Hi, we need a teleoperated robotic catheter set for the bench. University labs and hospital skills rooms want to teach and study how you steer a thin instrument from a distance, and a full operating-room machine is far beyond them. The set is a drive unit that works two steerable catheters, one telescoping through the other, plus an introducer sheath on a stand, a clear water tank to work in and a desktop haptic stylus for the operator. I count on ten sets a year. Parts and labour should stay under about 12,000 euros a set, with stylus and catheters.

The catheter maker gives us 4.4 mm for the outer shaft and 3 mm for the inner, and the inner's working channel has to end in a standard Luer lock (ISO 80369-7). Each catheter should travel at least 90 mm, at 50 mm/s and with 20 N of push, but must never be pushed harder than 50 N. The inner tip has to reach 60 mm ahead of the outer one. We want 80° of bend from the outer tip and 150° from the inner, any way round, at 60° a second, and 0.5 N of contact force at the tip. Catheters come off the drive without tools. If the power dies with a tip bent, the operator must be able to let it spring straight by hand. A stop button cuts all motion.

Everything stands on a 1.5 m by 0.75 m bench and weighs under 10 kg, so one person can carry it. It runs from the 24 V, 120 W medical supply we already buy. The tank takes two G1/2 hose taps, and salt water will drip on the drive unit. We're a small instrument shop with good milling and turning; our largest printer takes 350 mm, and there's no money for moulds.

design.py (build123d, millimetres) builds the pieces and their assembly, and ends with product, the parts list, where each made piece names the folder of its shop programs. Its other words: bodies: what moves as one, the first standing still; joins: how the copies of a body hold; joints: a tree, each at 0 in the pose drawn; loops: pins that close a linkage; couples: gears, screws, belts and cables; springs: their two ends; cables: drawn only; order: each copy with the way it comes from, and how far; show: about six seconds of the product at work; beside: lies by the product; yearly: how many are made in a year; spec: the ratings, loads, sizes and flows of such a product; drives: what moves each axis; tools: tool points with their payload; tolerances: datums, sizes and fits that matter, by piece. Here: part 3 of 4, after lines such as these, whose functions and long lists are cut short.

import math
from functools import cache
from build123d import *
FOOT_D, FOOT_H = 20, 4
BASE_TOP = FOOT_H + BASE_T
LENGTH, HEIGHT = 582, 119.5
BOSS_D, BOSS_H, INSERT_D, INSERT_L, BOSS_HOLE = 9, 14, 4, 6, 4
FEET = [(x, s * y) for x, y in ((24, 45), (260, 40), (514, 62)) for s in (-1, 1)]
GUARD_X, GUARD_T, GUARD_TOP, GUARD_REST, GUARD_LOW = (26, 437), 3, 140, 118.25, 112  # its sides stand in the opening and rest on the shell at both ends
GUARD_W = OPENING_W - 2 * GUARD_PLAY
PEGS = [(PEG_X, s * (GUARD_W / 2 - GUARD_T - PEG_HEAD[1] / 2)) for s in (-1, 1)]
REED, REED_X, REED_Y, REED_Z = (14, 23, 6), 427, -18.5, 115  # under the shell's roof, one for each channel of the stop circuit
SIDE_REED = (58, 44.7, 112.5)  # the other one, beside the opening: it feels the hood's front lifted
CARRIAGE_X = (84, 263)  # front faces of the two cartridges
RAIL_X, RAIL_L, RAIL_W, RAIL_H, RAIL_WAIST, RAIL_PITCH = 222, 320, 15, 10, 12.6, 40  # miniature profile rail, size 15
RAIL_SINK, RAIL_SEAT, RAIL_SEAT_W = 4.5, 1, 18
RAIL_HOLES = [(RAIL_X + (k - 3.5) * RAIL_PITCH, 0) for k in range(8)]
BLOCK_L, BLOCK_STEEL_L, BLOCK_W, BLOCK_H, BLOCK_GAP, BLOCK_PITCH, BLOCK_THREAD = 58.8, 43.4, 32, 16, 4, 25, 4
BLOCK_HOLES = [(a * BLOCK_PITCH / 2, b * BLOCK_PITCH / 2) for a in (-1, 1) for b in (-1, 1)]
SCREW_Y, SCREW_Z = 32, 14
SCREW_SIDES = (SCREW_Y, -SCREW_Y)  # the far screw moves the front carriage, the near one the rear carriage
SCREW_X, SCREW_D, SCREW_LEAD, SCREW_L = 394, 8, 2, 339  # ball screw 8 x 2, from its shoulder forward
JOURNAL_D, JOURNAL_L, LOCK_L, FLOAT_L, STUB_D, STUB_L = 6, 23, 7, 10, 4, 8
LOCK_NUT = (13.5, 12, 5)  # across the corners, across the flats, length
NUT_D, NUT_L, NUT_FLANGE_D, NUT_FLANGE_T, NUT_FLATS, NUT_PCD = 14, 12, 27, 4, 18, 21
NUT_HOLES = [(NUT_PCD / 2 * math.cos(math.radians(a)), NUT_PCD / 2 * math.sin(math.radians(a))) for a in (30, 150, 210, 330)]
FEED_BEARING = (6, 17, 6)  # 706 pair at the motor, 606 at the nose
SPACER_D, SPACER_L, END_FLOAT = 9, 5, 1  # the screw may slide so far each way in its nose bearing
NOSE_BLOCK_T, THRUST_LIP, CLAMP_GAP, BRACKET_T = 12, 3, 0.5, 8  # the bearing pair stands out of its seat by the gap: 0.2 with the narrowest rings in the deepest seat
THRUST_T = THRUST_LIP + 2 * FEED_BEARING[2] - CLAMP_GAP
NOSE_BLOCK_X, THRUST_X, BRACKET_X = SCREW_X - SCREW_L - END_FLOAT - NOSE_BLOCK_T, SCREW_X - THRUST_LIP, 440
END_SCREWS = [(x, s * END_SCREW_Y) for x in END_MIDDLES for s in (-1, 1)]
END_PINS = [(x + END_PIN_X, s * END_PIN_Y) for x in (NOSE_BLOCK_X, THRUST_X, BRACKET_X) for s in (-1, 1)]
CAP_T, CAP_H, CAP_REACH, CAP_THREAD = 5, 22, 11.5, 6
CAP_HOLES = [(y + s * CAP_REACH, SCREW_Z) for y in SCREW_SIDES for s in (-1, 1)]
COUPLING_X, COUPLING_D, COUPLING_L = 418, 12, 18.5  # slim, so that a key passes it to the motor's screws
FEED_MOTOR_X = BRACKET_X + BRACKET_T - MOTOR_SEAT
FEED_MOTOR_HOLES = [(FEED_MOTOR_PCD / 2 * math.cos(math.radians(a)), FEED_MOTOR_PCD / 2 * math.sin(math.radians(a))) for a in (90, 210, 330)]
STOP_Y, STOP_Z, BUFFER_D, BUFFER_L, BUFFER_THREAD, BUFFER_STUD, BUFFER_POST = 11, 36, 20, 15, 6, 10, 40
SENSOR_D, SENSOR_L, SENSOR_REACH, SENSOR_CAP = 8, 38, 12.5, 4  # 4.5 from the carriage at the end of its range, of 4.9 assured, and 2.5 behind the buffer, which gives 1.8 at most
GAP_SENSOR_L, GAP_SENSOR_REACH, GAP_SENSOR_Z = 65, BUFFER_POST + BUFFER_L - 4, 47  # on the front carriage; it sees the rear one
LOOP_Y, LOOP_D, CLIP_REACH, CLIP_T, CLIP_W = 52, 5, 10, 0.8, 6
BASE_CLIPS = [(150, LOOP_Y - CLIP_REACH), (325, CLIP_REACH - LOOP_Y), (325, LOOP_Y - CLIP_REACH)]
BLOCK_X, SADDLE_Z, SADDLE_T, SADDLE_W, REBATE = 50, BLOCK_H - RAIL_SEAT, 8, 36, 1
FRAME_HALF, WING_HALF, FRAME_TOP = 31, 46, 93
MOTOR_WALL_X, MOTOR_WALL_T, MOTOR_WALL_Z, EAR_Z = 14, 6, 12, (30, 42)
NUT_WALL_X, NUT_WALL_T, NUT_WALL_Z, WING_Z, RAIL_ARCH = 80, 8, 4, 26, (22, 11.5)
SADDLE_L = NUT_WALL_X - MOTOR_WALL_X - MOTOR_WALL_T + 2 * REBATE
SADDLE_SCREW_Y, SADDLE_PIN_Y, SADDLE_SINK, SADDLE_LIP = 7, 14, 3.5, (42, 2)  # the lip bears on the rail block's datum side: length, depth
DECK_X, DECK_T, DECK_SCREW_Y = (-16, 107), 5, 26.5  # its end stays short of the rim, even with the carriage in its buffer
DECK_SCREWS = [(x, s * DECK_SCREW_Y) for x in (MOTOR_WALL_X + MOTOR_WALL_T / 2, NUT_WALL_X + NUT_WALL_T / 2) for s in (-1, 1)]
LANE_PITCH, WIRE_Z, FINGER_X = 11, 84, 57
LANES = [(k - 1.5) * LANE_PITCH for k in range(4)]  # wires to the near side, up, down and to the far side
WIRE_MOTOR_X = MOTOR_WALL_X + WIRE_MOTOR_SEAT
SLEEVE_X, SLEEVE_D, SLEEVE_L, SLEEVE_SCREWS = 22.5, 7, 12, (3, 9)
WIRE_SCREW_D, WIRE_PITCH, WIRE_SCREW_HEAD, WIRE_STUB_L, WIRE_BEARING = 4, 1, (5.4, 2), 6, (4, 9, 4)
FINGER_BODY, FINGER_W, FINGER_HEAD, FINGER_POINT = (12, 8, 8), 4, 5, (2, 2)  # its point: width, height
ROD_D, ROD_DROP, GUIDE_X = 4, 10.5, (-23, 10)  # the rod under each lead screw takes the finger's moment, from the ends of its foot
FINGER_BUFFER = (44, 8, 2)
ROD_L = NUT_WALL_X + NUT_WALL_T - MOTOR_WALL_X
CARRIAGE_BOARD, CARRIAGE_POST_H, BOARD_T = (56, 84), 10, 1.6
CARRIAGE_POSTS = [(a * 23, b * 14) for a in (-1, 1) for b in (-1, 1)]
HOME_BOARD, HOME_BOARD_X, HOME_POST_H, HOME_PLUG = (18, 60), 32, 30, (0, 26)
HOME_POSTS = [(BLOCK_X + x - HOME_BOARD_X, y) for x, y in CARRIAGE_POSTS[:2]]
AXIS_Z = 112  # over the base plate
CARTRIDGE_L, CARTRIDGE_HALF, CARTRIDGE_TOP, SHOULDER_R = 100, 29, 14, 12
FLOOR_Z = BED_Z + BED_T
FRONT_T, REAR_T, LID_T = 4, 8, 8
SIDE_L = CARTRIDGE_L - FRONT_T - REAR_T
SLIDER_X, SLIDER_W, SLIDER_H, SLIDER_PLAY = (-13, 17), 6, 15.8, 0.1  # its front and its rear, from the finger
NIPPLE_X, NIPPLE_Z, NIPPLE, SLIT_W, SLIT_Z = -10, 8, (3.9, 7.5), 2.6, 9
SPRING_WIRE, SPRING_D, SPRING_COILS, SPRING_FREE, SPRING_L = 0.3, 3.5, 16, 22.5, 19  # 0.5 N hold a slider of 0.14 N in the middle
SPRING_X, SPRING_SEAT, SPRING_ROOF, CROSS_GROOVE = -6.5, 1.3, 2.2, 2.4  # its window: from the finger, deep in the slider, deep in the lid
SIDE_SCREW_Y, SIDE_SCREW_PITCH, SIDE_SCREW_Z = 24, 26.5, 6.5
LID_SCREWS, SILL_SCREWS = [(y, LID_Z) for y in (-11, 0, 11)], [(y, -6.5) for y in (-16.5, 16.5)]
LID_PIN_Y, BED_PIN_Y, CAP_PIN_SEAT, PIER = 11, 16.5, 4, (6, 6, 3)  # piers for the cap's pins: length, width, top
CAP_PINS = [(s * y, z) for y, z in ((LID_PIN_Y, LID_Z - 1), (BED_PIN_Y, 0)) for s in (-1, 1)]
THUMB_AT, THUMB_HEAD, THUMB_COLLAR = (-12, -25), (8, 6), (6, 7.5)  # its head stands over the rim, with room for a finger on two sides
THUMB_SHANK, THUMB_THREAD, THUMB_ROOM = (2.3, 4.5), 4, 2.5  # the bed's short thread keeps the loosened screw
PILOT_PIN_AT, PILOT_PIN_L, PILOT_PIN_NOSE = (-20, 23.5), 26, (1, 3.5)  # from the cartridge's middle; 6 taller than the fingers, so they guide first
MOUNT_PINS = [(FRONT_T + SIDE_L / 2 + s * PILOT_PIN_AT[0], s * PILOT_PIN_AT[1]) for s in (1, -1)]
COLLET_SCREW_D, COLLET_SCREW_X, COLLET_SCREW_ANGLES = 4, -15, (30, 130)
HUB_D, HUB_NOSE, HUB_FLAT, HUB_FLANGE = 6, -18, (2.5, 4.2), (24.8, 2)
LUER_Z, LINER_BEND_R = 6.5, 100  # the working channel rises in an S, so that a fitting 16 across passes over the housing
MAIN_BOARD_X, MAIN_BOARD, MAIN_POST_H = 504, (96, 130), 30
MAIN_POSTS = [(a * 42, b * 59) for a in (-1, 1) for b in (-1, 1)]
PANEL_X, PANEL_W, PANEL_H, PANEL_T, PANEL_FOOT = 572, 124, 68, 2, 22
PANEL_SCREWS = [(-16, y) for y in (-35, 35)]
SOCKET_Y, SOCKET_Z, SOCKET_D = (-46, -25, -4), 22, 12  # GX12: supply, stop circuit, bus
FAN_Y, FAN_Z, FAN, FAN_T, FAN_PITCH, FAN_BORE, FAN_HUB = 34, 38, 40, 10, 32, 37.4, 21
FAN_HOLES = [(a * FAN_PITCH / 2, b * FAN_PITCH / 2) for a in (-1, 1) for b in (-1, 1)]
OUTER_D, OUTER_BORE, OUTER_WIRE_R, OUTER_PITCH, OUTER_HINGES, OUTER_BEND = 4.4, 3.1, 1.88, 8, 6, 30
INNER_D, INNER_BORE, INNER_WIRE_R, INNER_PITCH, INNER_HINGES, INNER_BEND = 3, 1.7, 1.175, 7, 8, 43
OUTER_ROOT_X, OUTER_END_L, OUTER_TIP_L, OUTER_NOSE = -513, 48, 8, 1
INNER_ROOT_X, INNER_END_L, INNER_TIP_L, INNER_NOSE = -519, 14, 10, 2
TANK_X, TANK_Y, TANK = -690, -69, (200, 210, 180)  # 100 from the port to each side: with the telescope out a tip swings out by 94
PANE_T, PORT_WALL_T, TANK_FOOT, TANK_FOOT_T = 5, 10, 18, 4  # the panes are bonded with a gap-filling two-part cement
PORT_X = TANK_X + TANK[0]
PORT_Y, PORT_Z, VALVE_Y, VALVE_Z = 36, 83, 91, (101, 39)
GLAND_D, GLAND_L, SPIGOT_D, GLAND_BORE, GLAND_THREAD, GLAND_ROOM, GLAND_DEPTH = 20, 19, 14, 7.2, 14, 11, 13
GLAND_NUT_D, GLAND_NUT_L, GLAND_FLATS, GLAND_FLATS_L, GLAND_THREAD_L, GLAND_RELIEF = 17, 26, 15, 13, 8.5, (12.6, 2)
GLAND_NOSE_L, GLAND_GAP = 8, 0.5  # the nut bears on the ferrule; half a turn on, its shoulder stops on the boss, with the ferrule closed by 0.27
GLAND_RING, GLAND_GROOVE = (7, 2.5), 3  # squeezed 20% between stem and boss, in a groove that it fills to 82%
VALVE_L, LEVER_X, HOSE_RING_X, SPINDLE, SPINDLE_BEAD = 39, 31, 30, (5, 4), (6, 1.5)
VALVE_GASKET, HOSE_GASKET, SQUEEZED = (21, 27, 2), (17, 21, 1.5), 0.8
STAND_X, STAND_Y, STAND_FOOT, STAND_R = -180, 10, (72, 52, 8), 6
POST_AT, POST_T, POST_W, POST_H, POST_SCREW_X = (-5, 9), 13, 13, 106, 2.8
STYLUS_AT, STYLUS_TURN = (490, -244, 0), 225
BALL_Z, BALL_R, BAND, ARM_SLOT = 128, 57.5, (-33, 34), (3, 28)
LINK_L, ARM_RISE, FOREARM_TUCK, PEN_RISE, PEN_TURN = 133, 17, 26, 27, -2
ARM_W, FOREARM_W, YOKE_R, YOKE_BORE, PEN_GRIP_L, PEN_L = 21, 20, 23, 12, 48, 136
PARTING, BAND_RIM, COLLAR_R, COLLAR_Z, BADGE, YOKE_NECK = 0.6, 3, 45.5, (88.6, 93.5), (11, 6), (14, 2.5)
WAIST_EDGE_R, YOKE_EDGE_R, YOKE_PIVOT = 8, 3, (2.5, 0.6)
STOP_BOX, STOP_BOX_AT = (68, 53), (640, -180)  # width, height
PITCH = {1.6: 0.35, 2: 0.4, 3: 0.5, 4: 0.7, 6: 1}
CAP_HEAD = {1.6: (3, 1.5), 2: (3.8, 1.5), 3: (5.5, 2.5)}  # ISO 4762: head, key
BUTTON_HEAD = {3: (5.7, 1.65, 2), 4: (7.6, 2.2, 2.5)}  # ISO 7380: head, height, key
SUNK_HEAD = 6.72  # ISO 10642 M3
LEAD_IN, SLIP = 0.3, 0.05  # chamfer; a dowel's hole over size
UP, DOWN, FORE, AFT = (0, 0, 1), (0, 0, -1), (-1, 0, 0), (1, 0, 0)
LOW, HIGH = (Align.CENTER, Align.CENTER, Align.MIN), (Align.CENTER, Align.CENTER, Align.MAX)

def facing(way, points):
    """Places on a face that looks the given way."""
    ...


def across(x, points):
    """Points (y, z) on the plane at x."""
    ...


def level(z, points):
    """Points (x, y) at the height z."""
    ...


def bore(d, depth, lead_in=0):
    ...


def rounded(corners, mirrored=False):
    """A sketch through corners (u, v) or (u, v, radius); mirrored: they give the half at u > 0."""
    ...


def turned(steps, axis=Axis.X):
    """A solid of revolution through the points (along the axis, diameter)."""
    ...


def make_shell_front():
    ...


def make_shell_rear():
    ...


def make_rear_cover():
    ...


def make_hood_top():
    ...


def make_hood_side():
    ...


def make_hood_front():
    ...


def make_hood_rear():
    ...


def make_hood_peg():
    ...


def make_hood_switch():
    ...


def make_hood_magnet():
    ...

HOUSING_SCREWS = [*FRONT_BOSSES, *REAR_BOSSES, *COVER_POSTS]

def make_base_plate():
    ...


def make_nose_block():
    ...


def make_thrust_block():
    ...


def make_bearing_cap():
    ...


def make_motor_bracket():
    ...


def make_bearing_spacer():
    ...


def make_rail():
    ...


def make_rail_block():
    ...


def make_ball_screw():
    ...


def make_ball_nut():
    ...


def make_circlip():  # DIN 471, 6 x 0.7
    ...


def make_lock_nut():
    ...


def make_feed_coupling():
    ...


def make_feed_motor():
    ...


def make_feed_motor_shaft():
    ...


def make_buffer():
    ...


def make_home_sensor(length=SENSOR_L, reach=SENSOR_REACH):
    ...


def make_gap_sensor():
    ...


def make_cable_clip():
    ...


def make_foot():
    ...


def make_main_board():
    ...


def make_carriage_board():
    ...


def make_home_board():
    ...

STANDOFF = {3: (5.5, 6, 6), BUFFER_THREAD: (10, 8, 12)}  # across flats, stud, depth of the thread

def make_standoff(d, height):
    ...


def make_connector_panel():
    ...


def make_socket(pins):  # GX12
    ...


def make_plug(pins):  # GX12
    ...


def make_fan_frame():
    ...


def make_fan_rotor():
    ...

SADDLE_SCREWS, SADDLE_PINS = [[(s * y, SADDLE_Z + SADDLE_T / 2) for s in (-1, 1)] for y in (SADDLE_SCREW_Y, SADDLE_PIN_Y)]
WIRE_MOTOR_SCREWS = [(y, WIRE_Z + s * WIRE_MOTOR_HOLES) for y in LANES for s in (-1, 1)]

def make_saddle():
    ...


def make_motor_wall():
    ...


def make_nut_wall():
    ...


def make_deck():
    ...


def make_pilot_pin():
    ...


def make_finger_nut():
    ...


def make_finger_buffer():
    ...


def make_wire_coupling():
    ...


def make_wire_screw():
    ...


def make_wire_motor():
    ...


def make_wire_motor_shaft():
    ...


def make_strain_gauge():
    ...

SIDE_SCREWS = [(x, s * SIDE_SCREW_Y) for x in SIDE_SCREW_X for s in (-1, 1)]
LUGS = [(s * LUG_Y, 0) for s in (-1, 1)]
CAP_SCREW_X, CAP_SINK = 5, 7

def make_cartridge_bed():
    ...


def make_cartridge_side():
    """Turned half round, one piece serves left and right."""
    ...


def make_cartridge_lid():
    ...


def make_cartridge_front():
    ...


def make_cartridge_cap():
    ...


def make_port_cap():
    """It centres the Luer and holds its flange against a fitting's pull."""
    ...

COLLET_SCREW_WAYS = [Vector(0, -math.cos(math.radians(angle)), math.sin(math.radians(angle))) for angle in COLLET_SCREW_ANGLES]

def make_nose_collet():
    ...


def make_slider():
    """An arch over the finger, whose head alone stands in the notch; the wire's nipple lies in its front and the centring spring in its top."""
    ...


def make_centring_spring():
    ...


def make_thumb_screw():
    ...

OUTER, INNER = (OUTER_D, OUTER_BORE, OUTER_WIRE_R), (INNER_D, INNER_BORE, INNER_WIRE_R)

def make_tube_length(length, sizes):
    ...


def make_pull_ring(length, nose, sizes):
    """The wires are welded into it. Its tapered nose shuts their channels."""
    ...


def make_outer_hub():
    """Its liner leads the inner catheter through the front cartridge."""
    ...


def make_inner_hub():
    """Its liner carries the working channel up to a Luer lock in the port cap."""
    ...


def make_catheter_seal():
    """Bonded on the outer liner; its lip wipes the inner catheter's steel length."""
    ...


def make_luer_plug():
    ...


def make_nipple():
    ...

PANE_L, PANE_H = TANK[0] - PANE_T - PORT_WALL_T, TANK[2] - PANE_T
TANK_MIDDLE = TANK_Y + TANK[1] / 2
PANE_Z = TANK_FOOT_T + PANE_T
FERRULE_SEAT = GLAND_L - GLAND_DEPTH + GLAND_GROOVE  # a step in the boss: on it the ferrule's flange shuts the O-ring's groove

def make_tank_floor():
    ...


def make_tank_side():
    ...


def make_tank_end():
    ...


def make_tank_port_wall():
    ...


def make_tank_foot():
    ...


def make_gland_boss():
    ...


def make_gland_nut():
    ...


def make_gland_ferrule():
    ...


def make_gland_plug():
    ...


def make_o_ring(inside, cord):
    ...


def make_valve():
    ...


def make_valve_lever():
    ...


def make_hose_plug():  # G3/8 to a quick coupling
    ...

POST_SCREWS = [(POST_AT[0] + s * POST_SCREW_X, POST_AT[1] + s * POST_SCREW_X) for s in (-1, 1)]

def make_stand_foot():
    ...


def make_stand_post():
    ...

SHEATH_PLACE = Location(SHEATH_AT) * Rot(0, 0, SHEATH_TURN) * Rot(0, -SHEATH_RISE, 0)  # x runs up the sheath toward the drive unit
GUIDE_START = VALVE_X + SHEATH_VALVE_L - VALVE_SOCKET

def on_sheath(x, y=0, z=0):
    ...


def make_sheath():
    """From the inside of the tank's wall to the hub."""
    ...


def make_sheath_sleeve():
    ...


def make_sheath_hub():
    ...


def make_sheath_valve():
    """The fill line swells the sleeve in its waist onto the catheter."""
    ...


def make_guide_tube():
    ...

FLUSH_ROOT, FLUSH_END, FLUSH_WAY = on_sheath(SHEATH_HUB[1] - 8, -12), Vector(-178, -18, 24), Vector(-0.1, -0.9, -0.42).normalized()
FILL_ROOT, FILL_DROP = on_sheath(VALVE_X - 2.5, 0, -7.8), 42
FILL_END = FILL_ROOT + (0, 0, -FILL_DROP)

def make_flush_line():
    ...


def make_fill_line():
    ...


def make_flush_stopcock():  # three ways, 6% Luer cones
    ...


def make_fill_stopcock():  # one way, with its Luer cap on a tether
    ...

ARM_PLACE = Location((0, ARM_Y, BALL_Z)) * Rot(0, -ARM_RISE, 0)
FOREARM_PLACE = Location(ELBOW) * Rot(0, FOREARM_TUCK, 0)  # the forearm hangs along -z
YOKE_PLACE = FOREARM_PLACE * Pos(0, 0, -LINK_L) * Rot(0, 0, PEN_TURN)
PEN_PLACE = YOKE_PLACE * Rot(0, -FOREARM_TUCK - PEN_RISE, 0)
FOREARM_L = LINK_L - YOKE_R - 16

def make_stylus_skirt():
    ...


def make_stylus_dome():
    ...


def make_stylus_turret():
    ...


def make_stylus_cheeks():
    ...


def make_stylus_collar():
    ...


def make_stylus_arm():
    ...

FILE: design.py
def make_stylus_forearm():
    with BuildPart() as forearm:
        for z, depth, width in ((-FOREARM_L, 17, 17), (-FOREARM_L / 2, 20, 18), (-14, 23.8, FOREARM_W - 0.2), (0, 23.8, FOREARM_W - 0.2)):
            with BuildSketch(Plane.XY.offset(z)):
                RectangleRounded(depth, width, 8 if z < -20 else 4)
        loft(ruled=True)
        with BuildPart():
            barrel = Cylinder(12, FOREARM_W, rotation=(90, 0, 0))
            fillet(barrel.edges().filter_by(GeomType.CIRCLE), 3)
        with BuildSketch(Plane.YZ):  # seam over the elbow
            RectangleRounded(FOREARM_W + 2, 26, 4)
            RectangleRounded(FOREARM_W - 2 * PARTING, 24 - 2 * PARTING, 3, mode=Mode.SUBTRACT)
            Rectangle(2 * FOREARM_W, 26, align=(Align.CENTER, Align.MAX), mode=Mode.SUBTRACT)
        extrude(amount=PARTING / 2, both=True, mode=Mode.SUBTRACT)
        with BuildSketch(Plane.XZ.offset(2.5 - FOREARM_W / 2)):  # recess in the side toward the arm
            add(rounded([(-6, -16, 3), (6, -16, 3), (1.5, -FOREARM_L * 0.75, 1.4), (-1.5, -FOREARM_L * 0.75, 1.4)]))
        extrude(amount=-3, mode=Mode.SUBTRACT)
    return forearm.part


def make_stylus_yoke():
    neck = LINK_L - FOREARM_L - 0.1
    with BuildPart() as yoke:
        with BuildSketch(Plane.YZ):
            add(rounded([(YOKE_BORE, YOKE_BORE + 6, YOKE_BORE - 1), (YOKE_BORE, -10, 4), (YOKE_R, -10, 5), (YOKE_R, 18, 20), (9, neck - 6, 6), (9, neck)], mirrored=True))
        extrude(amount=8, both=True)
        fillet(yoke.edges().filter_by(Axis.X, reverse=True), YOKE_EDGE_R)
        for s in (-1, 1):  # the ends of the pen's pivot
            with facing((0, s, 0), [(0, s * YOKE_R, 0)]):
                bore(*YOKE_PIVOT)
        with Locations((0, 0, neck)):
            Cylinder(YOKE_R, YOKE_NECK[1], align=HIGH, mode=Mode.SUBTRACT)
            Cylinder(YOKE_NECK[0] / 2, 2 * YOKE_NECK[1], align=HIGH)
    return yoke.part


def make_stylus_hub():
    return turned([(-12, 0), (-12, 4), (-7, 12), (-5, 2 * YOKE_BORE - 0.2), (5, 2 * YOKE_BORE - 0.2), (10, 17), (10, 0)])


def make_stylus_grip():
    return turned([(10.1, 0), (10.1, 16), (30, 17), (PEN_GRIP_L, 16), (PEN_GRIP_L, 0)])


def make_stylus_tail():
    with BuildPart() as tail:
        with BuildSketch(Plane.XZ):
            with BuildLine():
                Spline((PEN_GRIP_L, 8), (PEN_GRIP_L + 25, 7.6), (PEN_L - 20, 5), (PEN_L, 1.5))
                Polyline((PEN_L, 1.5), (PEN_L, 0), (PEN_GRIP_L, 0), (PEN_GRIP_L, 8))
            make_face()
        revolve(axis=Axis.X)
    return tail.part


# ---------------------------------------------------------------- Stop button, bought complete

def make_stop_box():
    width, height = STOP_BOX
    with BuildPart() as box:
        with BuildSketch():
            RectangleRounded(width, width, 6)
        extrude(amount=height)
    return box.part


def make_stop_button():
    return turned([(0, 0), (0, 24), (14, 24), (14, 40), (24, 40), (32, 28), (32, 0)], Axis.Z)


# ---------------------------------------------------------------- Standard parts

def key_socket(flats, depth):
    with BuildSketch(mode=Mode.PRIVATE) as hexagon:
        RegularPolygon(flats / 2, 6, major_radius=False)
    add(Solid.extrude(hexagon.faces()[0], (0, 0, -depth)), mode=Mode.SUBTRACT)


def screw(d, length, head, key):
    """head: its outline as (height, diameter), from the shank to the top."""
    tip, top = 0.12 * d, head[-1][0]
    with BuildPart() as body:
        add(turned([(-length, 0), (-length, d - 2 * tip), (tip - length, d), *head, (top, 0)], Axis.Z))
        with Locations((0, 0, top)):
            key_socket(key, 0.5 * d)
    return body.part


def make_cap_screw(d, length):
    head, key = CAP_HEAD[d]
    return screw(d, length, [(0, d), (0, head), (0.9 * d, head), (d, head - 0.15 * d)], key)


def make_button_screw(d, length):
    head, height, key = BUTTON_HEAD[d]
    return screw(d, length, [(0, d), (0, head), (0.15 * height, head), (0.6 * height, 0.82 * head), (height, 0.5 * head)], key)


def make_countersunk_screw(length):
    return screw(3, length, [((3 - SUNK_HEAD) / 2, 3), (0, SUNK_HEAD)], 2)


def make_set_screw(d, length):
    return screw(d, length, [(0, d)], 0.45 * d)


def make_dowel(d, length):
    return turned([(0, 0), (0, 0.8 * d), (0.1 * d, d), (length - 0.1 * d, d), (length, 0.8 * d), (length, 0)], Axis.Z)


def make_nut(d, flats, height):
    with BuildPart() as nut:
        with BuildSketch():
            RegularPolygon(flats / 2, 6, major_radius=False)
            Circle(d / 2, mode=Mode.SUBTRACT)
        extrude(amount=height)
    return nut.part


def make_lock_insert_nut():  # ISO 10511 M3
    with BuildPart() as nut:
        add(make_nut(3, 5.5, 2.4))
        add(turned([(2.4, 3), (2.4, 5.2), (3.6, 5.2), (4, 4.4), (4, 3)], Axis.Z))
    return nut.part


def make_washer(inside, outside, thickness):
    return turned([(0, inside), (0, outside), (thickness, outside), (thickness, inside)], Axis.Z)


def make_insert():
    return turned([(-INSERT_L, 3), (-INSERT_L, INSERT_D), (0, INSERT_D), (0, 3)], Axis.Z)


def make_inner_ring(d, outside, width):
    land = d + 0.32 * (outside - d)
    return turned([(0, d), (0, land), (width, land), (width, d)], Axis.Z)


def make_outer_ring(d, outside, width):
    """With its balls and shields."""
    land, rim = d + 0.32 * (outside - d) + 0.1, d + 0.7 * (outside - d)
    return turned([(0.3, land), (0.3, rim), (0, rim), (0, outside), (width, outside), (width, rim), (width - 0.3, rim), (width - 0.3, land)], Axis.Z)


# ---------------------------------------------------------------- Assembly

def put(point, way=UP):
    """A place at the point, with the piece's z along the way."""
    return Plane(tuple(point), z_dir=tuple(way)).location


def lying(x, y, z):
    """A place with the piece's z toward the rear and its -x upward."""
    return Plane((x, y, z), x_dir=DOWN, z_dir=AFT).location


BASE = Pos(0, 0, BASE_TOP)
CARRIAGES = [Pos(x, 0, BASE_TOP) for x in CARRIAGE_X]
CARTRIDGES = [Pos(x, 0, BASE_TOP + AXIS_Z) for x in CARRIAGE_X]
FEED_SCREWS = [Pos(0, y, BASE_TOP + SCREW_Z) for y in SCREW_SIDES]
WIRES = [carriage * Pos(0, y, WIRE_Z) for carriage in CARRIAGES for y in LANES]
SOCKETS = [BASE * lying(PANEL_X - PANEL_T, y, SOCKET_Z) for y in SOCKET_Y]
FAN_PLACE = BASE * put((PANEL_X - PANEL_T, FAN_Y, FAN_Z), FORE)
END_STOPS = [(NOSE_BLOCK_X + NOSE_BLOCK_T, AFT, NOSE_BLOCK_T), (THRUST_X, FORE, THRUST_T)]
THRUST_END = SCREW_X + 2 * FEED_BEARING[2]
BOARD_Z = SADDLE_Z + SADDLE_T + CARRIAGE_POST_H
HOME_BOARD_Z = BOARD_Z + BOARD_T + HOME_POST_H
GAP_SENSOR_PLACE = CARRIAGES[0] * put((NUT_WALL_X + NUT_WALL_T, STOP_Y, GAP_SENSOR_Z), AFT)
GLANDS = [put((PORT_X, PORT_Y, PORT_Z), AFT), put((TANK_X, TANK_MIDDLE, PORT_Z), FORE)]
VALVE_GAP, HOSE_GAP = SQUEEZED * VALVE_GASKET[2], SQUEEZED * HOSE_GASKET[2]  # gaskets and O-rings are drawn at their free size
VALVES = [Plane((PORT_X + VALVE_GAP, VALVE_Y, z), x_dir=DOWN, z_dir=AFT).location * Rot(0, 0, turn) for z, turn in zip(VALVE_Z, (0, -120))]
LEVER_PLACE = Pos(0, -16, LEVER_X) * Rot(90, 0, 0)
HOOD_SWITCHES = [Pos(REED_X, REED_Y, REED_Z), Pos(*SIDE_REED) * Rot(0, 0, 90)]
HOOD_MAGNETS = [Pos(GUARD_X[1] - GUARD_T, REED_Y, HEIGHT + 0.4), Plane((SIDE_REED[0], GUARD_W / 2, HEIGHT - 1 + REED[2]), x_dir=UP, z_dir=(0, 1, 0)).location]
BUFFER_POST_PLACE = CARRIAGES[0] * put((NUT_WALL_X + NUT_WALL_T, -STOP_Y, STOP_Z), AFT)
BUFFERS = [*[BASE * put((x, -STOP_Y, STOP_Z), way) for x, way, _ in END_STOPS], BUFFER_POST_PLACE * Pos(0, 0, BUFFER_POST)]
SLIDERS = [cartridge * Pos(FINGER_X, y, FLOOR_Z + SLIP) for cartridge in CARTRIDGES for y in LANES]
SPRING_Z = SLIDER_H - SPRING_SEAT + SPRING_D / 2
STAND = Pos(STAND_X, STAND_Y, 0)
STYLUS = Pos(STYLUS_AT) * Rot(0, 0, STYLUS_TURN)
OUTER_HINGE_X = [OUTER_ROOT_X - k * OUTER_PITCH for k in range(OUTER_HINGES)]
INNER_HINGE_X = [INNER_ROOT_X - k * INNER_PITCH for k in range(INNER_HINGES)]


def in_tank(x):
    return Pos(x, PORT_Y, PORT_Z)


def upright(x):
    return Plane((x, TANK_MIDDLE, PANE_Z), x_dir=(0, 1, 0), z_dir=AFT).location


if __name__ == "__main__":
    m16x4, m2x8, m2x10, m2x20, m3x8, m3x10, m3x12 = [make_cap_screw(*size) for size in ((1.6, 4), (2, 8), (2, 10), (2, 20), (3, 8), (3, 10), (3, 12))]
    button_m3x6, button_m3x12, button_m3x20, button_m4x16 = [make_button_screw(*size) for size in ((3, 6), (3, 12), (3, 20), (4, 16))]
    sunk_m3x10, set_m2x25, set_m2x4, set_m4x4 = make_countersunk_screw(10), make_set_screw(2, 2.5), make_set_screw(2, 4), make_set_screw(COLLET_SCREW_D, 4)
    dowel, cap_pin, rod, insert, foot = make_dowel(3, 8), make_dowel(2, CAP_PIN_SEAT + REAR_T), make_dowel(ROD_D, ROD_L), make_insert(), make_foot()
    valve_gasket, hose_gasket, ferrule = make_washer(*VALVE_GASKET), make_washer(*HOSE_GASKET), make_gland_ferrule()
    lock_nut, sensor_nut, socket_nut, fan_nut = make_lock_nut(), make_nut(SENSOR_D, 13, 4), make_nut(SOCKET_D, 14, 2), make_lock_insert_nut()
    feed_inner, feed_outer, wire_inner, wire_outer = make_inner_ring(*FEED_BEARING), make_outer_ring(*FEED_BEARING), make_inner_ring(*WIRE_BEARING), make_outer_ring(*WIRE_BEARING)
    rail_block, ball_screw, ball_nut, spacer, circlip = make_rail_block(), make_ball_screw(), make_ball_nut(), make_bearing_spacer(), make_circlip()
    feed_coupling, feed_motor, feed_shaft, buffer, sensor, clip = make_feed_coupling(), make_feed_motor(), make_feed_motor_shaft(), make_buffer(), make_home_sensor(), make_cable_clip()
    main_post, carriage_post, carriage_board = make_standoff(3, MAIN_POST_H), make_standoff(3, CARRIAGE_POST_H), make_carriage_board()
    home_post, home_board = make_standoff(3, HOME_POST_H), make_home_board()
    saddle, motor_wall, nut_wall, deck, pilot_pin, finger_buffer = make_saddle(), make_motor_wall(), make_nut_wall(), make_deck(), make_pilot_pin(), make_finger_buffer()
    wire_motor, wire_shaft, wire_coupling, wire_screw, finger, gauge = make_wire_motor(), make_wire_motor_shaft(), make_wire_coupling(), make_wire_screw(), make_finger_nut(), make_strain_gauge()
    bed, side, lid, front, collet, slider = make_cartridge_bed(), make_cartridge_side(), make_cartridge_lid(), make_cartridge_front(), make_nose_collet(), make_slider()
    nipple, spring, thumb_screw = make_nipple(), make_centring_spring(), make_thumb_screw()
    outer_length, inner_length = make_tube_length(OUTER_PITCH, OUTER), make_tube_length(INNER_PITCH, INNER)
    tank_side, tank_foot, gland_boss, gland_nut, gland_ring = make_tank_side(), make_tank_foot(), make_gland_boss(), make_gland_nut(), make_o_ring(*GLAND_RING)
    valve, lever, hose_plug, hose_ring = make_valve(), make_valve_lever(), make_hose_plug(), make_o_ring(9.5, 2)
    hood_side, hood_peg, hood_magnet, hood_switch = make_hood_side(), make_hood_peg(), make_hood_magnet(), make_hood_switch()

    assembly = Compound(children=[
        BASE * make_base_plate(),  # Base plate-1
        *[Pos(x, y, FOOT_H) * foot for x, y in FEET],  # Foot
        make_shell_front(),  # Shell front-1
        make_shell_rear(),  # Shell rear-1
        make_rear_cover(),  # Rear cover-1
        *[put(p, DOWN) * insert for p in level(BASE_TOP, HOUSING_SCREWS)],  # Insert
        *[put(p, DOWN) * button_m3x12 for p in level(FOOT_H, HOUSING_SCREWS)],  # Housing screw
        BASE * Pos(RAIL_X, 0, -RAIL_SEAT) * make_rail(),  # Rail-1
        *[BASE * put(p) * m3x10 for p in level(RAIL_H - RAIL_SEAT - RAIL_SINK, RAIL_HOLES)],  # Rail screw
        BASE * Pos(NOSE_BLOCK_X, 0, 0) * make_nose_block(),  # Nose block-1
        BASE * Pos(THRUST_X, 0, 0) * make_thrust_block(),  # Thrust block-1
        BASE * Pos(BRACKET_X, 0, 0) * make_motor_bracket(),  # Motor bracket-1
        *[put(p, DOWN) * button_m4x16 for p in level(FOOT_H, END_SCREWS)],  # Block screw
        *[BASE * put(p) * dowel for p in level(-4, END_PINS)],  # Block dowel

        BASE * Pos(THRUST_END, 0, 0) * make_bearing_cap(),  # Bearing cap-1
        *[BASE * put(p, AFT) * m3x10 for p in across(THRUST_END + CAP_T, CAP_HOLES)],  # Bearing cap screw
        *[axis * Pos(SCREW_X, 0, 0) * ball_screw for axis in FEED_SCREWS],  # Ball screw
        *[axis * lying(SCREW_X + k * FEED_BEARING[2], 0, 0) * feed_inner for axis in FEED_SCREWS for k in range(2)],  # Thrust bearing inner ring
        *[axis * lying(SCREW_X + k * FEED_BEARING[2], 0, 0) * feed_outer for axis in FEED_SCREWS for k in range(2)],  # Thrust bearing outer ring
        *[axis * put((NOSE_BLOCK_X + NOSE_BLOCK_T, 0, 0), FORE) * feed_inner for axis in FEED_SCREWS],  # Nose bearing inner ring
        *[axis * put((NOSE_BLOCK_X + NOSE_BLOCK_T, 0, 0), FORE) * feed_outer for axis in FEED_SCREWS],  # Nose bearing outer ring
        *[axis * put((SCREW_X - SCREW_L - FEED_BEARING[2] - 2 * END_FLOAT - 0.05, 0, 0), FORE) * circlip for axis in FEED_SCREWS],  # Circlip
        *[axis * lying(THRUST_END, 0, 0) * spacer for axis in FEED_SCREWS],  # Bearing spacer
        *[axis * lying(THRUST_END + SPACER_L, 0, 0) * lock_nut for axis in FEED_SCREWS],  # Lock nut
        *[axis * lying(COUPLING_X, 0, 0) * Rot(0, 0, 180) * feed_coupling for axis in FEED_SCREWS],  # Feed coupling
        *[axis * Pos(FEED_MOTOR_X, 0, 0) * feed_motor for axis in FEED_SCREWS],  # Feed motor
        *[axis * Pos(FEED_MOTOR_X, 0, 0) * feed_shaft for axis in FEED_SCREWS],  # Feed motor shaft
        *[axis * put(p, FORE) * m2x8 for axis in FEED_SCREWS for p in across(BRACKET_X, FEED_MOTOR_HOLES)],  # Feed motor screw
        *[place * buffer for place in BUFFERS],  # Buffer
        BUFFER_POST_PLACE * make_standoff(BUFFER_THREAD, BUFFER_POST),  # Buffer post-1
        *[BASE * put((x, STOP_Y, STOP_Z), way) * sensor for x, way, _ in END_STOPS],  # Home sensor
        *[BASE * put((x, STOP_Y, STOP_Z), way) * Pos(0, 0, z) * sensor_nut for x, way, t in END_STOPS for z in (-4 - t, 0)],  # Sensor nut
        GAP_SENSOR_PLACE * make_gap_sensor(),  # Gap sensor-1
        *[GAP_SENSOR_PLACE * Pos(0, 0, z) * sensor_nut for z in (-4 - NUT_WALL_T, 0)],  # Gap sensor nut
        *[BASE * Pos(x, y, 0) * Rot(0, 0, 180 * (y < 0)) * clip for x, y in BASE_CLIPS],  # Base clip
        *[BASE * put(p) * button_m3x6 for p in level(CLIP_T, BASE_CLIPS)],  # Base clip screw
        *[BASE * Pos(MAIN_BOARD_X + x, y, 0) * main_post for x, y in MAIN_POSTS],  # Main standoff
        BASE * Pos(MAIN_BOARD_X, 0, MAIN_POST_H) * make_main_board(),  # Main board-1
        *[BASE * Pos(MAIN_BOARD_X + x, y, MAIN_POST_H + BOARD_T) * button_m3x6 for x, y in MAIN_POSTS],  # Main board screw
        BASE * Pos(PANEL_X, 0, 0) * make_connector_panel(),  # Connector panel-1
        *[BASE * Pos(PANEL_X + x, y, PANEL_T) * button_m3x6 for x, y in PANEL_SCREWS],  # Panel screw
        SOCKETS[0] * make_socket(2),  # Supply socket-1
        SOCKETS[1] * make_socket(4),  # Stop socket-1
        SOCKETS[2] * make_socket(3),  # Bus socket-1
        *[place * Pos(0, 0, PANEL_T) * socket_nut for place in SOCKETS],  # Socket nut
        SOCKETS[0] * Pos(0, 0, 1) * make_plug(2),  # Supply plug-1
        SOCKETS[1] * Pos(0, 0, 1) * make_plug(4),  # Stop plug-1
        SOCKETS[2] * Pos(0, 0, 1) * make_plug(3),  # Bus plug-1
        FAN_PLACE * make_fan_frame(),  # Fan frame-1
        FAN_PLACE * make_fan_rotor(),  # Fan rotor-1
        *[FAN_PLACE * put(p, DOWN) * button_m3x20 for p in level(-PANEL_T, FAN_HOLES)],  # Fan screw
        *[FAN_PLACE * put(p) * fan_nut for p in level(FAN_T, FAN_HOLES)],  # Fan nut
        *[c * Pos(BLOCK_X, 0, -RAIL_SEAT) * rail_block for c in CARRIAGES],  # Rail block
        *[c * Pos(BLOCK_X, 0, SADDLE_Z) * saddle for c in CARRIAGES],  # Saddle
        *[c * Pos(BLOCK_X + x, y, SADDLE_Z + SADDLE_T - SADDLE_SINK) * m3x8 for c in CARRIAGES for x, y in BLOCK_HOLES],  # Saddle screw
        *[c * put(p, AFT) * dowel for c in CARRIAGES for s in (-1, 1) for p in across(BLOCK_X + s * SADDLE_L / 2 - 4, SADDLE_PINS)],  # Saddle dowel
        *[c * Pos(MOTOR_WALL_X, 0, 0) * motor_wall for c in CARRIAGES],  # Motor wall
        *[c * Pos(NUT_WALL_X, 0, 0) * nut_wall for c in CARRIAGES],  # Nut wall
        *[c * put(p, FORE) * m3x12 for c in CARRIAGES for p in across(MOTOR_WALL_X, SADDLE_SCREWS)],  # Motor wall screw
        *[c * put(p, AFT) * m3x12 for c in CARRIAGES for p in across(NUT_WALL_X + NUT_WALL_T, SADDLE_SCREWS)],  # Nut wall screw
        *[c * Pos(NUT_WALL_X + NUT_WALL_T, y, SCREW_Z) * ball_nut for c, y in zip(CARRIAGES, SCREW_SIDES)],  # Ball nut
        *[c * put((NUT_WALL_X + NUT_WALL_T + NUT_FLANGE_T, y + u, SCREW_Z + v), AFT) * m3x10 for c, y in zip(CARRIAGES, SCREW_SIDES) for u, v in NUT_HOLES],  # Ball nut screw
        *[c * Pos(MOTOR_WALL_X + MOTOR_WALL_T / 2, y, EAR_Z[1]) * Rot(0, 0, 180 * (y < 0)) * clip for c, (_, y) in zip(CARRIAGES, BASE_CLIPS)],  # Carriage clip
        *[c * Pos(MOTOR_WALL_X + MOTOR_WALL_T / 2, y, EAR_Z[1] + CLIP_T) * button_m3x6 for c, (_, y) in zip(CARRIAGES, BASE_CLIPS)],  # Carriage clip screw
        *[c * Pos(BLOCK_X + x, y, SADDLE_Z + SADDLE_T) * carriage_post for c in CARRIAGES for x, y in CARRIAGE_POSTS],  # Carriage standoff
        *[c * Pos(BLOCK_X, 0, BOARD_Z) * carriage_board for c in CARRIAGES],  # Carriage board
        *[c * Pos(BLOCK_X + x, y, BOARD_Z + BOARD_T) * button_m3x6 for c in CARRIAGES for x, y in CARRIAGE_POSTS[2:]],  # Carriage board screw
        *[c * Pos(HOME_BOARD_X + x, y, BOARD_Z + BOARD_T) * home_post for c in CARRIAGES for x, y in HOME_POSTS],  # Home standoff
        *[c * Pos(HOME_BOARD_X, 0, HOME_BOARD_Z) * home_board for c in CARRIAGES],  # Home board
        *[c * Pos(HOME_BOARD_X + x, y, HOME_BOARD_Z + BOARD_T) * button_m3x6 for c in CARRIAGES for x, y in HOME_POSTS],  # Home board screw
        *[w * lying(WIRE_MOTOR_X, 0, 0) * wire_motor for w in WIRES],  # Wire motor
        *[w * lying(WIRE_MOTOR_X, 0, 0) * Rot(0, 0, 90) * wire_shaft for w in WIRES],  # Wire motor shaft
        *[c * put(p, AFT) * m16x4 for c in CARRIAGES for p in across(MOTOR_WALL_X + MOTOR_WALL_T, WIRE_MOTOR_SCREWS)],  # Wire motor screw
        *[w * lying(SLEEVE_X, 0, 0) * wire_coupling for w in WIRES],  # Wire coupling
        *[w * Pos(SLEEVE_X + x, 0, SLEEVE_D / 2) * set_m2x25 for w in WIRES for x in SLEEVE_SCREWS],  # Coupling set screw, thread lock
        *[w * Pos(SLEEVE_X + SLEEVE_L, 0, 0) * wire_screw for w in WIRES],  # Wire lead screw
        *[w * put((NUT_WALL_X + NUT_WALL_T, 0, 0), FORE) * wire_inner for w in WIRES],  # Wire bearing inner ring
        *[w * put((NUT_WALL_X + NUT_WALL_T, 0, 0), FORE) * wire_outer for w in WIRES],  # Wire bearing outer ring
        *[w * lying(MOTOR_WALL_X, 0, -ROD_DROP) * rod for w in WIRES],  # Guide rod
        *[c * lying(x, 0, WIRE_Z - ROD_DROP) * finger_buffer for c in CARRIAGES for x in (MOTOR_WALL_X + MOTOR_WALL_T, NUT_WALL_X - FINGER_BUFFER[2])],  # Finger buffer
        *[w * Pos(FINGER_X, 0, 0) * finger for w in WIRES],  # Finger nut
        *[w * Pos(FINGER_X - FINGER_W / 2, 0, FINGER_BODY[2] / 2 + 2.4) * gauge for w in WIRES],  # Strain gauge
        *[c * Pos(0, 0, FRAME_TOP + DECK_T) * deck for c in CARRIAGES],  # Deck
        *[c * put(p) * sunk_m3x10 for c in CARRIAGES for p in level(FRAME_TOP + DECK_T, DECK_SCREWS)],  # Deck screw
        *[c * put(p) * pilot_pin for c in CARRIAGES for p in level(FRAME_TOP, MOUNT_PINS)],  # Deck dowel
        *[c * bed for c in CARTRIDGES],  # Cartridge bed
        *[s * slider for s in SLIDERS],  # Slider
        *[s * Pos(NIPPLE_X, 0, NIPPLE_Z) * nipple for s in SLIDERS],  # Wire nipple
        *[s * lying(SPRING_X, 0, SPRING_Z) * spring for s in SLIDERS],  # Centring spring
        *[c * Pos(FRONT_T + SIDE_L / 2, 0, 0) * Rot(0, 0, turn) * side for c in CARTRIDGES for turn in (0, 180)],  # Cartridge side
        *[c * put(p) * m2x20 for c in CARTRIDGES for p in level(SIDE_SCREW_Z, SIDE_SCREWS)],  # Side screw
        *[c * lid for c in CARTRIDGES],  # Cartridge lid
        *[c * front for c in CARTRIDGES],  # Cartridge front
        *[c * put(p, FORE) * m2x8 for c in CARTRIDGES for p in across(0, LID_SCREWS + SILL_SCREWS)],  # Front screw
        *[c * collet for c in CARTRIDGES],  # Nose collet
        *[c * put(p, AFT) * m2x10 for c in CARTRIDGES for p in across(FRONT_T + HUB_FLANGE[1], LUGS)],  # Collet screw
        *[c * put(Vector(COLLET_SCREW_X, 0, 0) + way * (HUB_FLAT[0] + 4), way) * set_m4x4 for c in CARTRIDGES for way in COLLET_SCREW_WAYS],  # Hub set screw
        CARTRIDGES[0] * Pos(FRONT_T + SIDE_L, 0, 0) * make_cartridge_cap(),  # Cartridge cap-1
        CARTRIDGES[1] * Pos(FRONT_T + SIDE_L, 0, 0) * make_port_cap(),  # Port cap-1
        *[c * put(p, AFT) * cap_pin for c in CARTRIDGES for p in across(FRONT_T + SIDE_L - CAP_PIN_SEAT, CAP_PINS)],  # Cap pin
        *[c * put(Vector(FRONT_T + SIDE_L + CAP_SCREW_X, y, z) + Vector(way) * 5, way) * set_m2x4 for c in CARTRIDGES for (y, z), way in zip(CAP_PINS, (UP, UP, (0, -1, 0), (0, 1, 0)))],  # Cap set screw
        *[c * Pos(*THUMB_AT, FLOOR_Z) * thumb_screw for c in CARTRIDGES],  # Cartridge front screw
        Pos(sum(GUARD_X) / 2, -GUARD_W / 2, GUARD_TOP) * make_hood_top(),  # Hood top-1
        *[Pos(0, y, 0) * hood_side for y in (GUARD_T - GUARD_W / 2, GUARD_W / 2)],  # Hood side
        *[Pos(*p) * hood_peg for p in level(HEIGHT - 0.5, PEGS)],  # Hood peg
        Pos(GUARD_X[0], 0, 0) * make_hood_front(),  # Hood front-1
        Pos(GUARD_X[1] - GUARD_T, 0, 0) * make_hood_rear(),  # Hood rear-1
        *[place * hood_magnet for place in HOOD_MAGNETS],  # Hood magnet
        *[place * hood_switch for place in HOOD_SWITCHES],  # Hood switch
        CARTRIDGES[0] * make_outer_hub(),  # Outer catheter hub-1
        CARTRIDGES[0] * make_catheter_seal(),  # Catheter seal-1
        in_tank(OUTER_ROOT_X + OUTER_END_L) * make_tube_length(OUTER_END_L, OUTER),  # Outer shaft end-1
        *[in_tank(x) * outer_length for x in OUTER_HINGE_X[0::2]],  # Outer pitch link
        *[in_tank(x) * outer_length for x in OUTER_HINGE_X[1:-1:2]],  # Outer yaw link
        in_tank(OUTER_HINGE_X[-1]) * make_pull_ring(OUTER_TIP_L, OUTER_NOSE, OUTER),  # Outer pull ring-1
        CARTRIDGES[1] * make_inner_hub(),  # Inner catheter hub-1
        CARTRIDGES[1] * Pos(CARTRIDGE_L, 0, LUER_Z) * make_luer_plug(),  # Luer plug-1
        in_tank(INNER_ROOT_X + INNER_END_L) * make_tube_length(INNER_END_L, INNER),  # Inner shaft end-1
        *[in_tank(x) * inner_length for x in INNER_HINGE_X[0::2]],  # Inner pitch link
        *[in_tank(x) * inner_length for x in INNER_HINGE_X[1:-1:2]],  # Inner yaw link
        in_tank(INNER_HINGE_X[-1]) * make_pull_ring(INNER_TIP_L, INNER_NOSE, INNER),  # Inner tip-1
        Pos(TANK_X + TANK[0] / 2, TANK_Y, TANK_FOOT_T) * make_tank_floor(),  # Tank floor-1
        *[Pos(TANK_X + x, TANK_Y + y, 0) * tank_foot for x in (TANK_FOOT / 2, TANK[0] - TANK_FOOT / 2) for y in (0, TANK[1] - TANK_FOOT)],  # Tank foot
        *[Pos(TANK_X + PANE_T + PANE_L / 2, TANK_Y + y, PANE_Z) * Rot(90, 0, 0) * tank_side for y in (PANE_T, TANK[1])],  # Tank side
        upright(TANK_X) * make_tank_end(),  # Tank end-1
        upright(PORT_X - PORT_WALL_T) * make_tank_port_wall(),  # Tank port wall-1
        *[g * gland_boss for g in GLANDS],  # Gland boss
        *[g * Pos(0, 0, GLAND_L - GLAND_DEPTH + GLAND_GROOVE / 2) * gland_ring for g in GLANDS],  # Gland O-ring
        *[g * Pos(0, 0, FERRULE_SEAT) * ferrule for g in GLANDS],  # Gland ferrule
        *[g * Pos(0, 0, GLAND_L + GLAND_GAP) * gland_nut for g in GLANDS],  # Gland nut
        GLANDS[1] * Pos(0, 0, GLAND_L + GLAND_GAP + GLAND_NUT_L) * make_gland_plug(),  # Gland plug-1
        *[v * valve for v in VALVES],  # Valve
        *[v * LEVER_PLACE * lever for v in VALVES],  # Valve lever
        *[v * Pos(0, 0, -(VALVE_GAP + VALVE_GASKET[2]) / 2) * valve_gasket for v in VALVES],  # Valve gasket
        *[v * Pos(0, 0, VALVE_L + (HOSE_GAP - HOSE_GASKET[2]) / 2) * hose_gasket for v in VALVES],  # Hose gasket
        *[v * Pos(0, 0, VALVE_L + HOSE_GAP) * hose_plug for v in VALVES],  # Hose plug
        *[v * Pos(0, 0, VALVE_L + HOSE_GAP + HOSE_RING_X) * hose_ring for v in VALVES],  # Hose plug O-ring
        STAND * make_stand_foot(),  # Stand foot-1
        STAND * Pos(*POST_AT, STAND_FOOT[2]) * make_stand_post(),  # Stand post-1
        *[STAND * put(p, DOWN) * m3x12 for p in level(3.5, POST_SCREWS)],  # Post screw
        in_tank(PORT_X - PORT_WALL_T) * make_sheath(),  # Sheath-1
        in_tank(PORT_X - PORT_WALL_T) * make_sheath_sleeve(),  # Sheath sleeve-1
        SHEATH_PLACE * make_sheath_hub(),  # Sheath hub-1
        SHEATH_PLACE * make_sheath_valve(),  # Sheath valve-1
        Pos(on_sheath(GUIDE_START)) * make_guide_tube(),  # Guide tube-1
        Pos(FLUSH_ROOT) * make_flush_line(),  # Flush line-1
        Plane(FLUSH_END, x_dir=FLUSH_WAY, z_dir=FLUSH_WAY.cross(Vector(UP)).cross(FLUSH_WAY)).location * make_flush_stopcock(),  # Flush stopcock-1
        Pos(FILL_ROOT) * make_fill_line(),  # Fill line-1
        Pos(FILL_END) * make_fill_stopcock(),  # Fill stopcock-1
        STYLUS * make_stylus_skirt(),  # Stylus skirt-1
        STYLUS * make_stylus_dome(),  # Stylus dome-1
        STYLUS * Pos(0, 0, BALL_Z) * make_stylus_turret(),  # Stylus turret-1
        STYLUS * Pos(0, 0, BALL_Z) * make_stylus_cheeks(),  # Stylus cheeks-1
        STYLUS * Pos(0, 0, BALL_Z) * make_stylus_collar(),  # Stylus collar-1
        STYLUS * ARM_PLACE * make_stylus_arm(),  # Stylus arm-1
        STYLUS * FOREARM_PLACE * make_stylus_forearm(),  # Stylus forearm-1
        STYLUS * YOKE_PLACE * make_stylus_yoke(),  # Stylus yoke-1
        STYLUS * PEN_PLACE * make_stylus_hub(),  # Stylus hub-1
        STYLUS * PEN_PLACE * make_stylus_grip(),  # Stylus grip-1
        STYLUS * PEN_PLACE * make_stylus_tail(),  # Stylus tail-1
        Pos(*STOP_BOX_AT, 0) * make_stop_box(),  # Stop box-1
        Pos(*STOP_BOX_AT, STOP_BOX[1]) * make_stop_button(),  # Stop button-1
    ])


# ---------------------------------------------------------------- Product

def made(folder, material, finish, **more):
    return {"folder": folder, "material": material, "finish": finish, **more}


def unit(name, material, finish, grams, **more):
    return {"bought": name, "material": material, "finish": finish, "grams": grams, **more}


def thread(male, d, pitch, start, end):
    return {"male": male, "d": d, "pitch": pitch, "from": list(start), "to": list(end)}


def standoff(d, height):
    flats, stud, depth = STANDOFF[d]
    threads = [thread(True, d, PITCH[d], (0, 0, -1.5 * PITCH[d]), (0, 0, -stud)), thread(False, d, PITCH[d], (0, 0, height), (0, 0, height - depth))]
    return unit(f"male-female hexagon standoff M{d} x {height} + {stud}, {flats} across flats, brass", "brass", "brass", round(0.0074 * flats ** 2 * height, 1), threads=threads)


ALUMINIUM, WHITE, BEIGE, BLACK_STEEL = "aluminium 6061-T6", "#f1f0ec plastic", "#dccbb0 plastic", "blackened steel"
LIGHT_GREY, MID_GREY = "#c4c1b8 plastic", "#7c807b plastic"
RAIL_UNIT = f"profile rail and carriage miniature 15, long, {RAIL_L} long, 6.37 kN"
SCREW_UNIT = f"ball screw and nut 8 x 2, thread {SCREW_L} long, 1.3 kN"
FEED_UNIT = "brushless planetary gear motor 22 mm, 24 V, 30 W, 4.4:1, 1500 rpm, 0.075 N m, Hall sensors and encoder"
WIRE_UNIT = "micro metal gear motor N20, high-power winding with carbon brushes, 12 V, 150:1, 220 rpm, 0.04 N m, 0.75 A stalled, encoder"
THRUST_UNIT, NOSE_UNIT = "angular contact ball bearing 706, 6 x 17 x 6", "deep groove ball bearing 606-2Z, 6 x 17 x 6"
FAN_UNIT = "axial fan 40 x 40 x 10, 24 V, 11 m3/h"
CATHETER_UNIT = "telescoping steerable catheter set, 4.4 and 3 mm, both shafts of spiral-cut steel tube, four 0.3 mm pull wires each, Luer lock"
SHEATH_UNIT = "introducer sheath 21 Fr, Pebax 72D, with steel tip sleeve, haemostatic valve, flush line and fill line"
VALVE_UNIT, HOSE_UNIT = "PP ball valve G1/2 male to G3/8 female, 6 bar", "acetal quick coupling plug G3/8 with EPDM O-ring"
STYLUS_UNIT = "desktop haptic stylus, 6 axes with encoders, 3.3 N"
STOP_UNIT = "emergency stop button in a box 68 x 68 x 53, head 40, latching, turned to release, two opening contacts"
REED_UNIT = "flat reed switch 23 x 14 x 6 with matching magnet, closes within 10 mm"
COUPLING_SCREW = "Coupling set screw, thread lock"
SOCKET_THREAD = [thread(True, SOCKET_D, 1, (0, 0, 0), (0, 0, 9.5))]
PLUG_THREAD = [thread(False, SOCKET_D, 1, (0, 0, 3.5), (0, 0, 8.5))]

pieces = {
    "Base plate": made("base_plate", ALUMINIUM, "anodised aluminium"),
    "Shell front": made("shell_front", "PA12", "#f1f0ec paint"),
    "Shell rear": made("shell_rear", "PA12", "#f1f0ec paint"),
    "Rear cover": made("rear_cover", "PA12", "#555a69 paint"),
    **{name: made(name.lower().replace(" ", "_"), ALUMINIUM, "anodised aluminium") for name in (
        "Nose block", "Thrust block", "Motor bracket", "Bearing cap", "Saddle", "Motor wall", "Nut wall", "Deck", "Cartridge bed", "Cartridge lid", "Cartridge front", "Nose collet")},
    "Connector panel": made("connector_panel", "aluminium 5052-H32", "anodised aluminium"),
    "Bearing spacer": made("bearing_spacer", "stainless steel 303", "stainless steel"),
    "Wire coupling": made("wire_coupling", "brass C360", "brass"),
    "Finger nut": made("finger_nut", "phosphor bronze", "bronze"),
    "Slider": made("slider", "brass C360", "brass"),
    "Centring spring": made("centring_spring", "stainless steel 304", "stainless steel"),
    "Finger buffer": made("finger_buffer", "rubber NBR", "black rubber"),
    "Cartridge side": made("cartridge_side", "PPSU", BEIGE),
    "Cartridge cap": made("cartridge_cap", "PPSU", BEIGE),
    "Port cap": made("port_cap", "PPSU", BEIGE),
    "Main board": made("main_board", "FR4", "green plastic"),
    "Carriage board": made("carriage_board", "FR4", "green plastic"),
    "Home board": made("home_board", "FR4", "green plastic"),
    **{name: made(name.lower().replace(" ", "_"), "acrylic", "clear") for name in ("Tank floor", "Tank foot", "Tank side", "Tank end", "Tank port wall", "Hood top", "Hood side", "Hood front", "Hood rear", "Hood peg")},
    "Gland boss": made("gland_boss", "acrylic", "clear", threads=[thread(False, GLAND_THREAD, 1, (0, 0, GLAND_L), (0, 0, GLAND_L - GLAND_THREAD_L))]),
    "Gland nut": made("gland_nut", "PPSU", BEIGE, threads=[thread(True, GLAND_THREAD, 1, (0, 0, -GLAND_RELIEF[1]), (0, 0, -GLAND_NOSE_L))]),
    "Gland plug": made("gland_plug", "acetal (POM)", WHITE),
    "Stand foot": made("stand_foot", "acetal (POM)", "#dfe0d6 plastic"),
    "Stand post": made("stand_post", "acetal (POM)", "#dfe0d6 plastic"),
    "Foot": {"bought": f"FOOT {FOOT_D}x{FOOT_H}"},
    "Insert": {"bought": f"INSERT M3x{INSERT_L}"},
    **{name: {"bought": size} for size, names in {
        "ISO4762 M1.6x4": ["Wire motor screw"], "ISO4762 M2x8": ["Feed motor screw"], "ISO4762 M2x10": ["Collet screw"], "ISO4762 M3x8": ["Saddle screw"],
        "ISO4762 M3x10": ["Rail screw", "Bearing cap screw", "Ball nut screw"], "ISO4762 M3x12": ["Motor wall screw", "Nut wall screw", "Post screw"],
        "ISO7380 M3x6": ["Base clip screw", "Carriage clip screw", "Main board screw", "Carriage board screw", "Home board screw", "Panel screw"], "ISO7380 M3x12": ["Housing screw"],
        "ISO7380 M3x20": ["Fan screw"], "ISO7380 M4x16": ["Block screw"], "ISO10642 M3x10": ["Deck screw"], "ISO4026 M2x2.5": [COUPLING_SCREW],
        "ISO2338 3x8": ["Block dowel", "Saddle dowel"], "ISO2338 2x12": ["Cap pin"],
        "ISO4035 M8x1": ["Sensor nut", "Gap sensor nut"], "ISO10511 M3": ["Fan nut"], "ORING 7x2.5": ["Gland O-ring"],
        "BEARING 684": ["Wire bearing inner ring", "Wire bearing outer ring"]}.items() for name in names},
    **{name: {"bought": size, "finish": BLACK_STEEL} for name, size in {
        "Front screw": "ISO4762 M2x8", "Side screw": "ISO4762 M2x20", "Cap set screw": "ISO4026 M2x4", "Hub set screw": "ISO4026 M4x4"}.items()},
    "Cartridge front screw": unit("captive knurled thumb screw M3, head 8 on a collar of 7.5, thread 4 on a neck of 4.5", "steel", BLACK_STEEL, 4.2, threads=[thread(True, 3, 0.5, (0, 0, -THUMB_SHANK[1]), (0, 0, -THUMB_SHANK[1] - THUMB_THREAD))]),
    "Deck dowel": unit(f"hardened stainless locating pin 3 m6 x {PILOT_PIN_L} with a tapered nose", "stainless steel", "ground steel", 1.3),
    "Rail": unit(RAIL_UNIT, "bearing steel", "ground steel", 339),
    "Rail block": unit(RAIL_UNIT, "bearing steel", "ground steel", 92, threads=[thread(False, 3, 0.5, (x, y, BLOCK_H), (x, y, BLOCK_H - BLOCK_THREAD)) for x, y in BLOCK_HOLES]),
    "Ball screw": unit(SCREW_UNIT, "bearing steel", "bright steel", 135, threads=[thread(True, SCREW_D, SCREW_LEAD, (0, 0, 0), (-SCREW_L, 0, 0)), thread(True, JOURNAL_D, 0.75, (JOURNAL_L, 0, 0), (JOURNAL_L - LOCK_L, 0, 0))]),
    "Ball nut": unit(SCREW_UNIT, "bearing steel", "grey steel", 19, threads=[thread(False, SCREW_D, SCREW_LEAD, (NUT_FLANGE_T, 0, 0), (-NUT_L, 0, 0))]),
    "Thrust bearing inner ring": unit(THRUST_UNIT, "bearing steel", "steel", 2),
    "Thrust bearing outer ring": unit(THRUST_UNIT, "bearing steel", "steel", 4),
    "Nose bearing inner ring": unit(NOSE_UNIT, "bearing steel", "steel", 2),
    "Nose bearing outer ring": unit(NOSE_UNIT, "bearing steel", "steel", 4),
    "Circlip": unit("external circlip DIN 471 6 x 0.7", "spring steel", BLACK_STEEL, 0.1, flexible=True),
    "Lock nut": unit("ball screw lock nut M6 x 0.75, 12 across flats, 5 long, with brass-tipped set screw", "steel", BLACK_STEEL, 4, threads=[thread(False, JOURNAL_D, 0.75, (0, 0, 0), (0, 0, LOCK_NUT[2]))]),
    "Feed coupling": unit("slit clamp coupling 12 x 18.5, bores 4 and 4, 0.4 N m", "aluminium", "aluminium", 4.5),
    "Feed motor": unit(FEED_UNIT, "steel", BLACK_STEEL, 150, threads=[thread(False, 2, 0.4, (0, y, z), (4, y, z)) for y, z in FEED_MOTOR_HOLES]),
    "Feed motor shaft": unit(FEED_UNIT, "steel", "steel", 2.5),
    "Buffer": unit("rubber buffer 20 x 15 M6, one stud 10 mm, 130 N/mm", "rubber", "black rubber", 13, threads=[thread(True, BUFFER_THREAD, 1, (0, 0, 0), (0, 0, -BUFFER_STUD))]),

    **{name: unit(f"inductive home switch M8 x 1, {length} long, non-flush, 24 V, NPN, 6 mm on all metals", "stainless steel", "nickel", grams, threads=[thread(True, SENSOR_D, 1, (0, 0, reach - SENSOR_CAP), (0, 0, reach - length + 2))])
       for name, length, reach, grams in (("Home sensor", SENSOR_L, SENSOR_REACH, 12), ("Gap sensor", GAP_SENSOR_L, GAP_SENSOR_REACH, 18))},
    **{name: unit("narrow nylon P-clip for 5 mm cable, 6 wide, M3", "PA6", "black plastic", 0.3) for name in ("Base clip", "Carriage clip")},
    "Main standoff": standoff(3, MAIN_POST_H), "Carriage standoff": standoff(3, CARRIAGE_POST_H), "Home standoff": standoff(3, HOME_POST_H), "Buffer post": standoff(BUFFER_THREAD, BUFFER_POST),
    **{f"{name} socket": unit(f"GX aviation connector, 12 mm panel socket, {pins} pins, 125 V, 5 A", "zinc alloy", "nickel", 6, threads=SOCKET_THREAD) for name, pins in (("Supply", 2), ("Stop", 4), ("Bus", 3))},
    **{f"{name} plug": unit(f"GX aviation plug GX12-{pins}, {pins} contacts, 5 mm cable, 125 V, 5 A", "zinc alloy", "nickel", 12, threads=PLUG_THREAD) for name, pins in (("Supply", 2), ("Stop", 4), ("Bus", 3))},
    "Socket nut": unit("hex lock nut M12x1, 14 across flats, 2 high", "brass", "nickel", 1, threads=[thread(False, SOCKET_D, 1, (0, 0, 0), (0, 0, 2))]),
    "Fan frame": unit(FAN_UNIT, "PBT", "black plastic", 10),
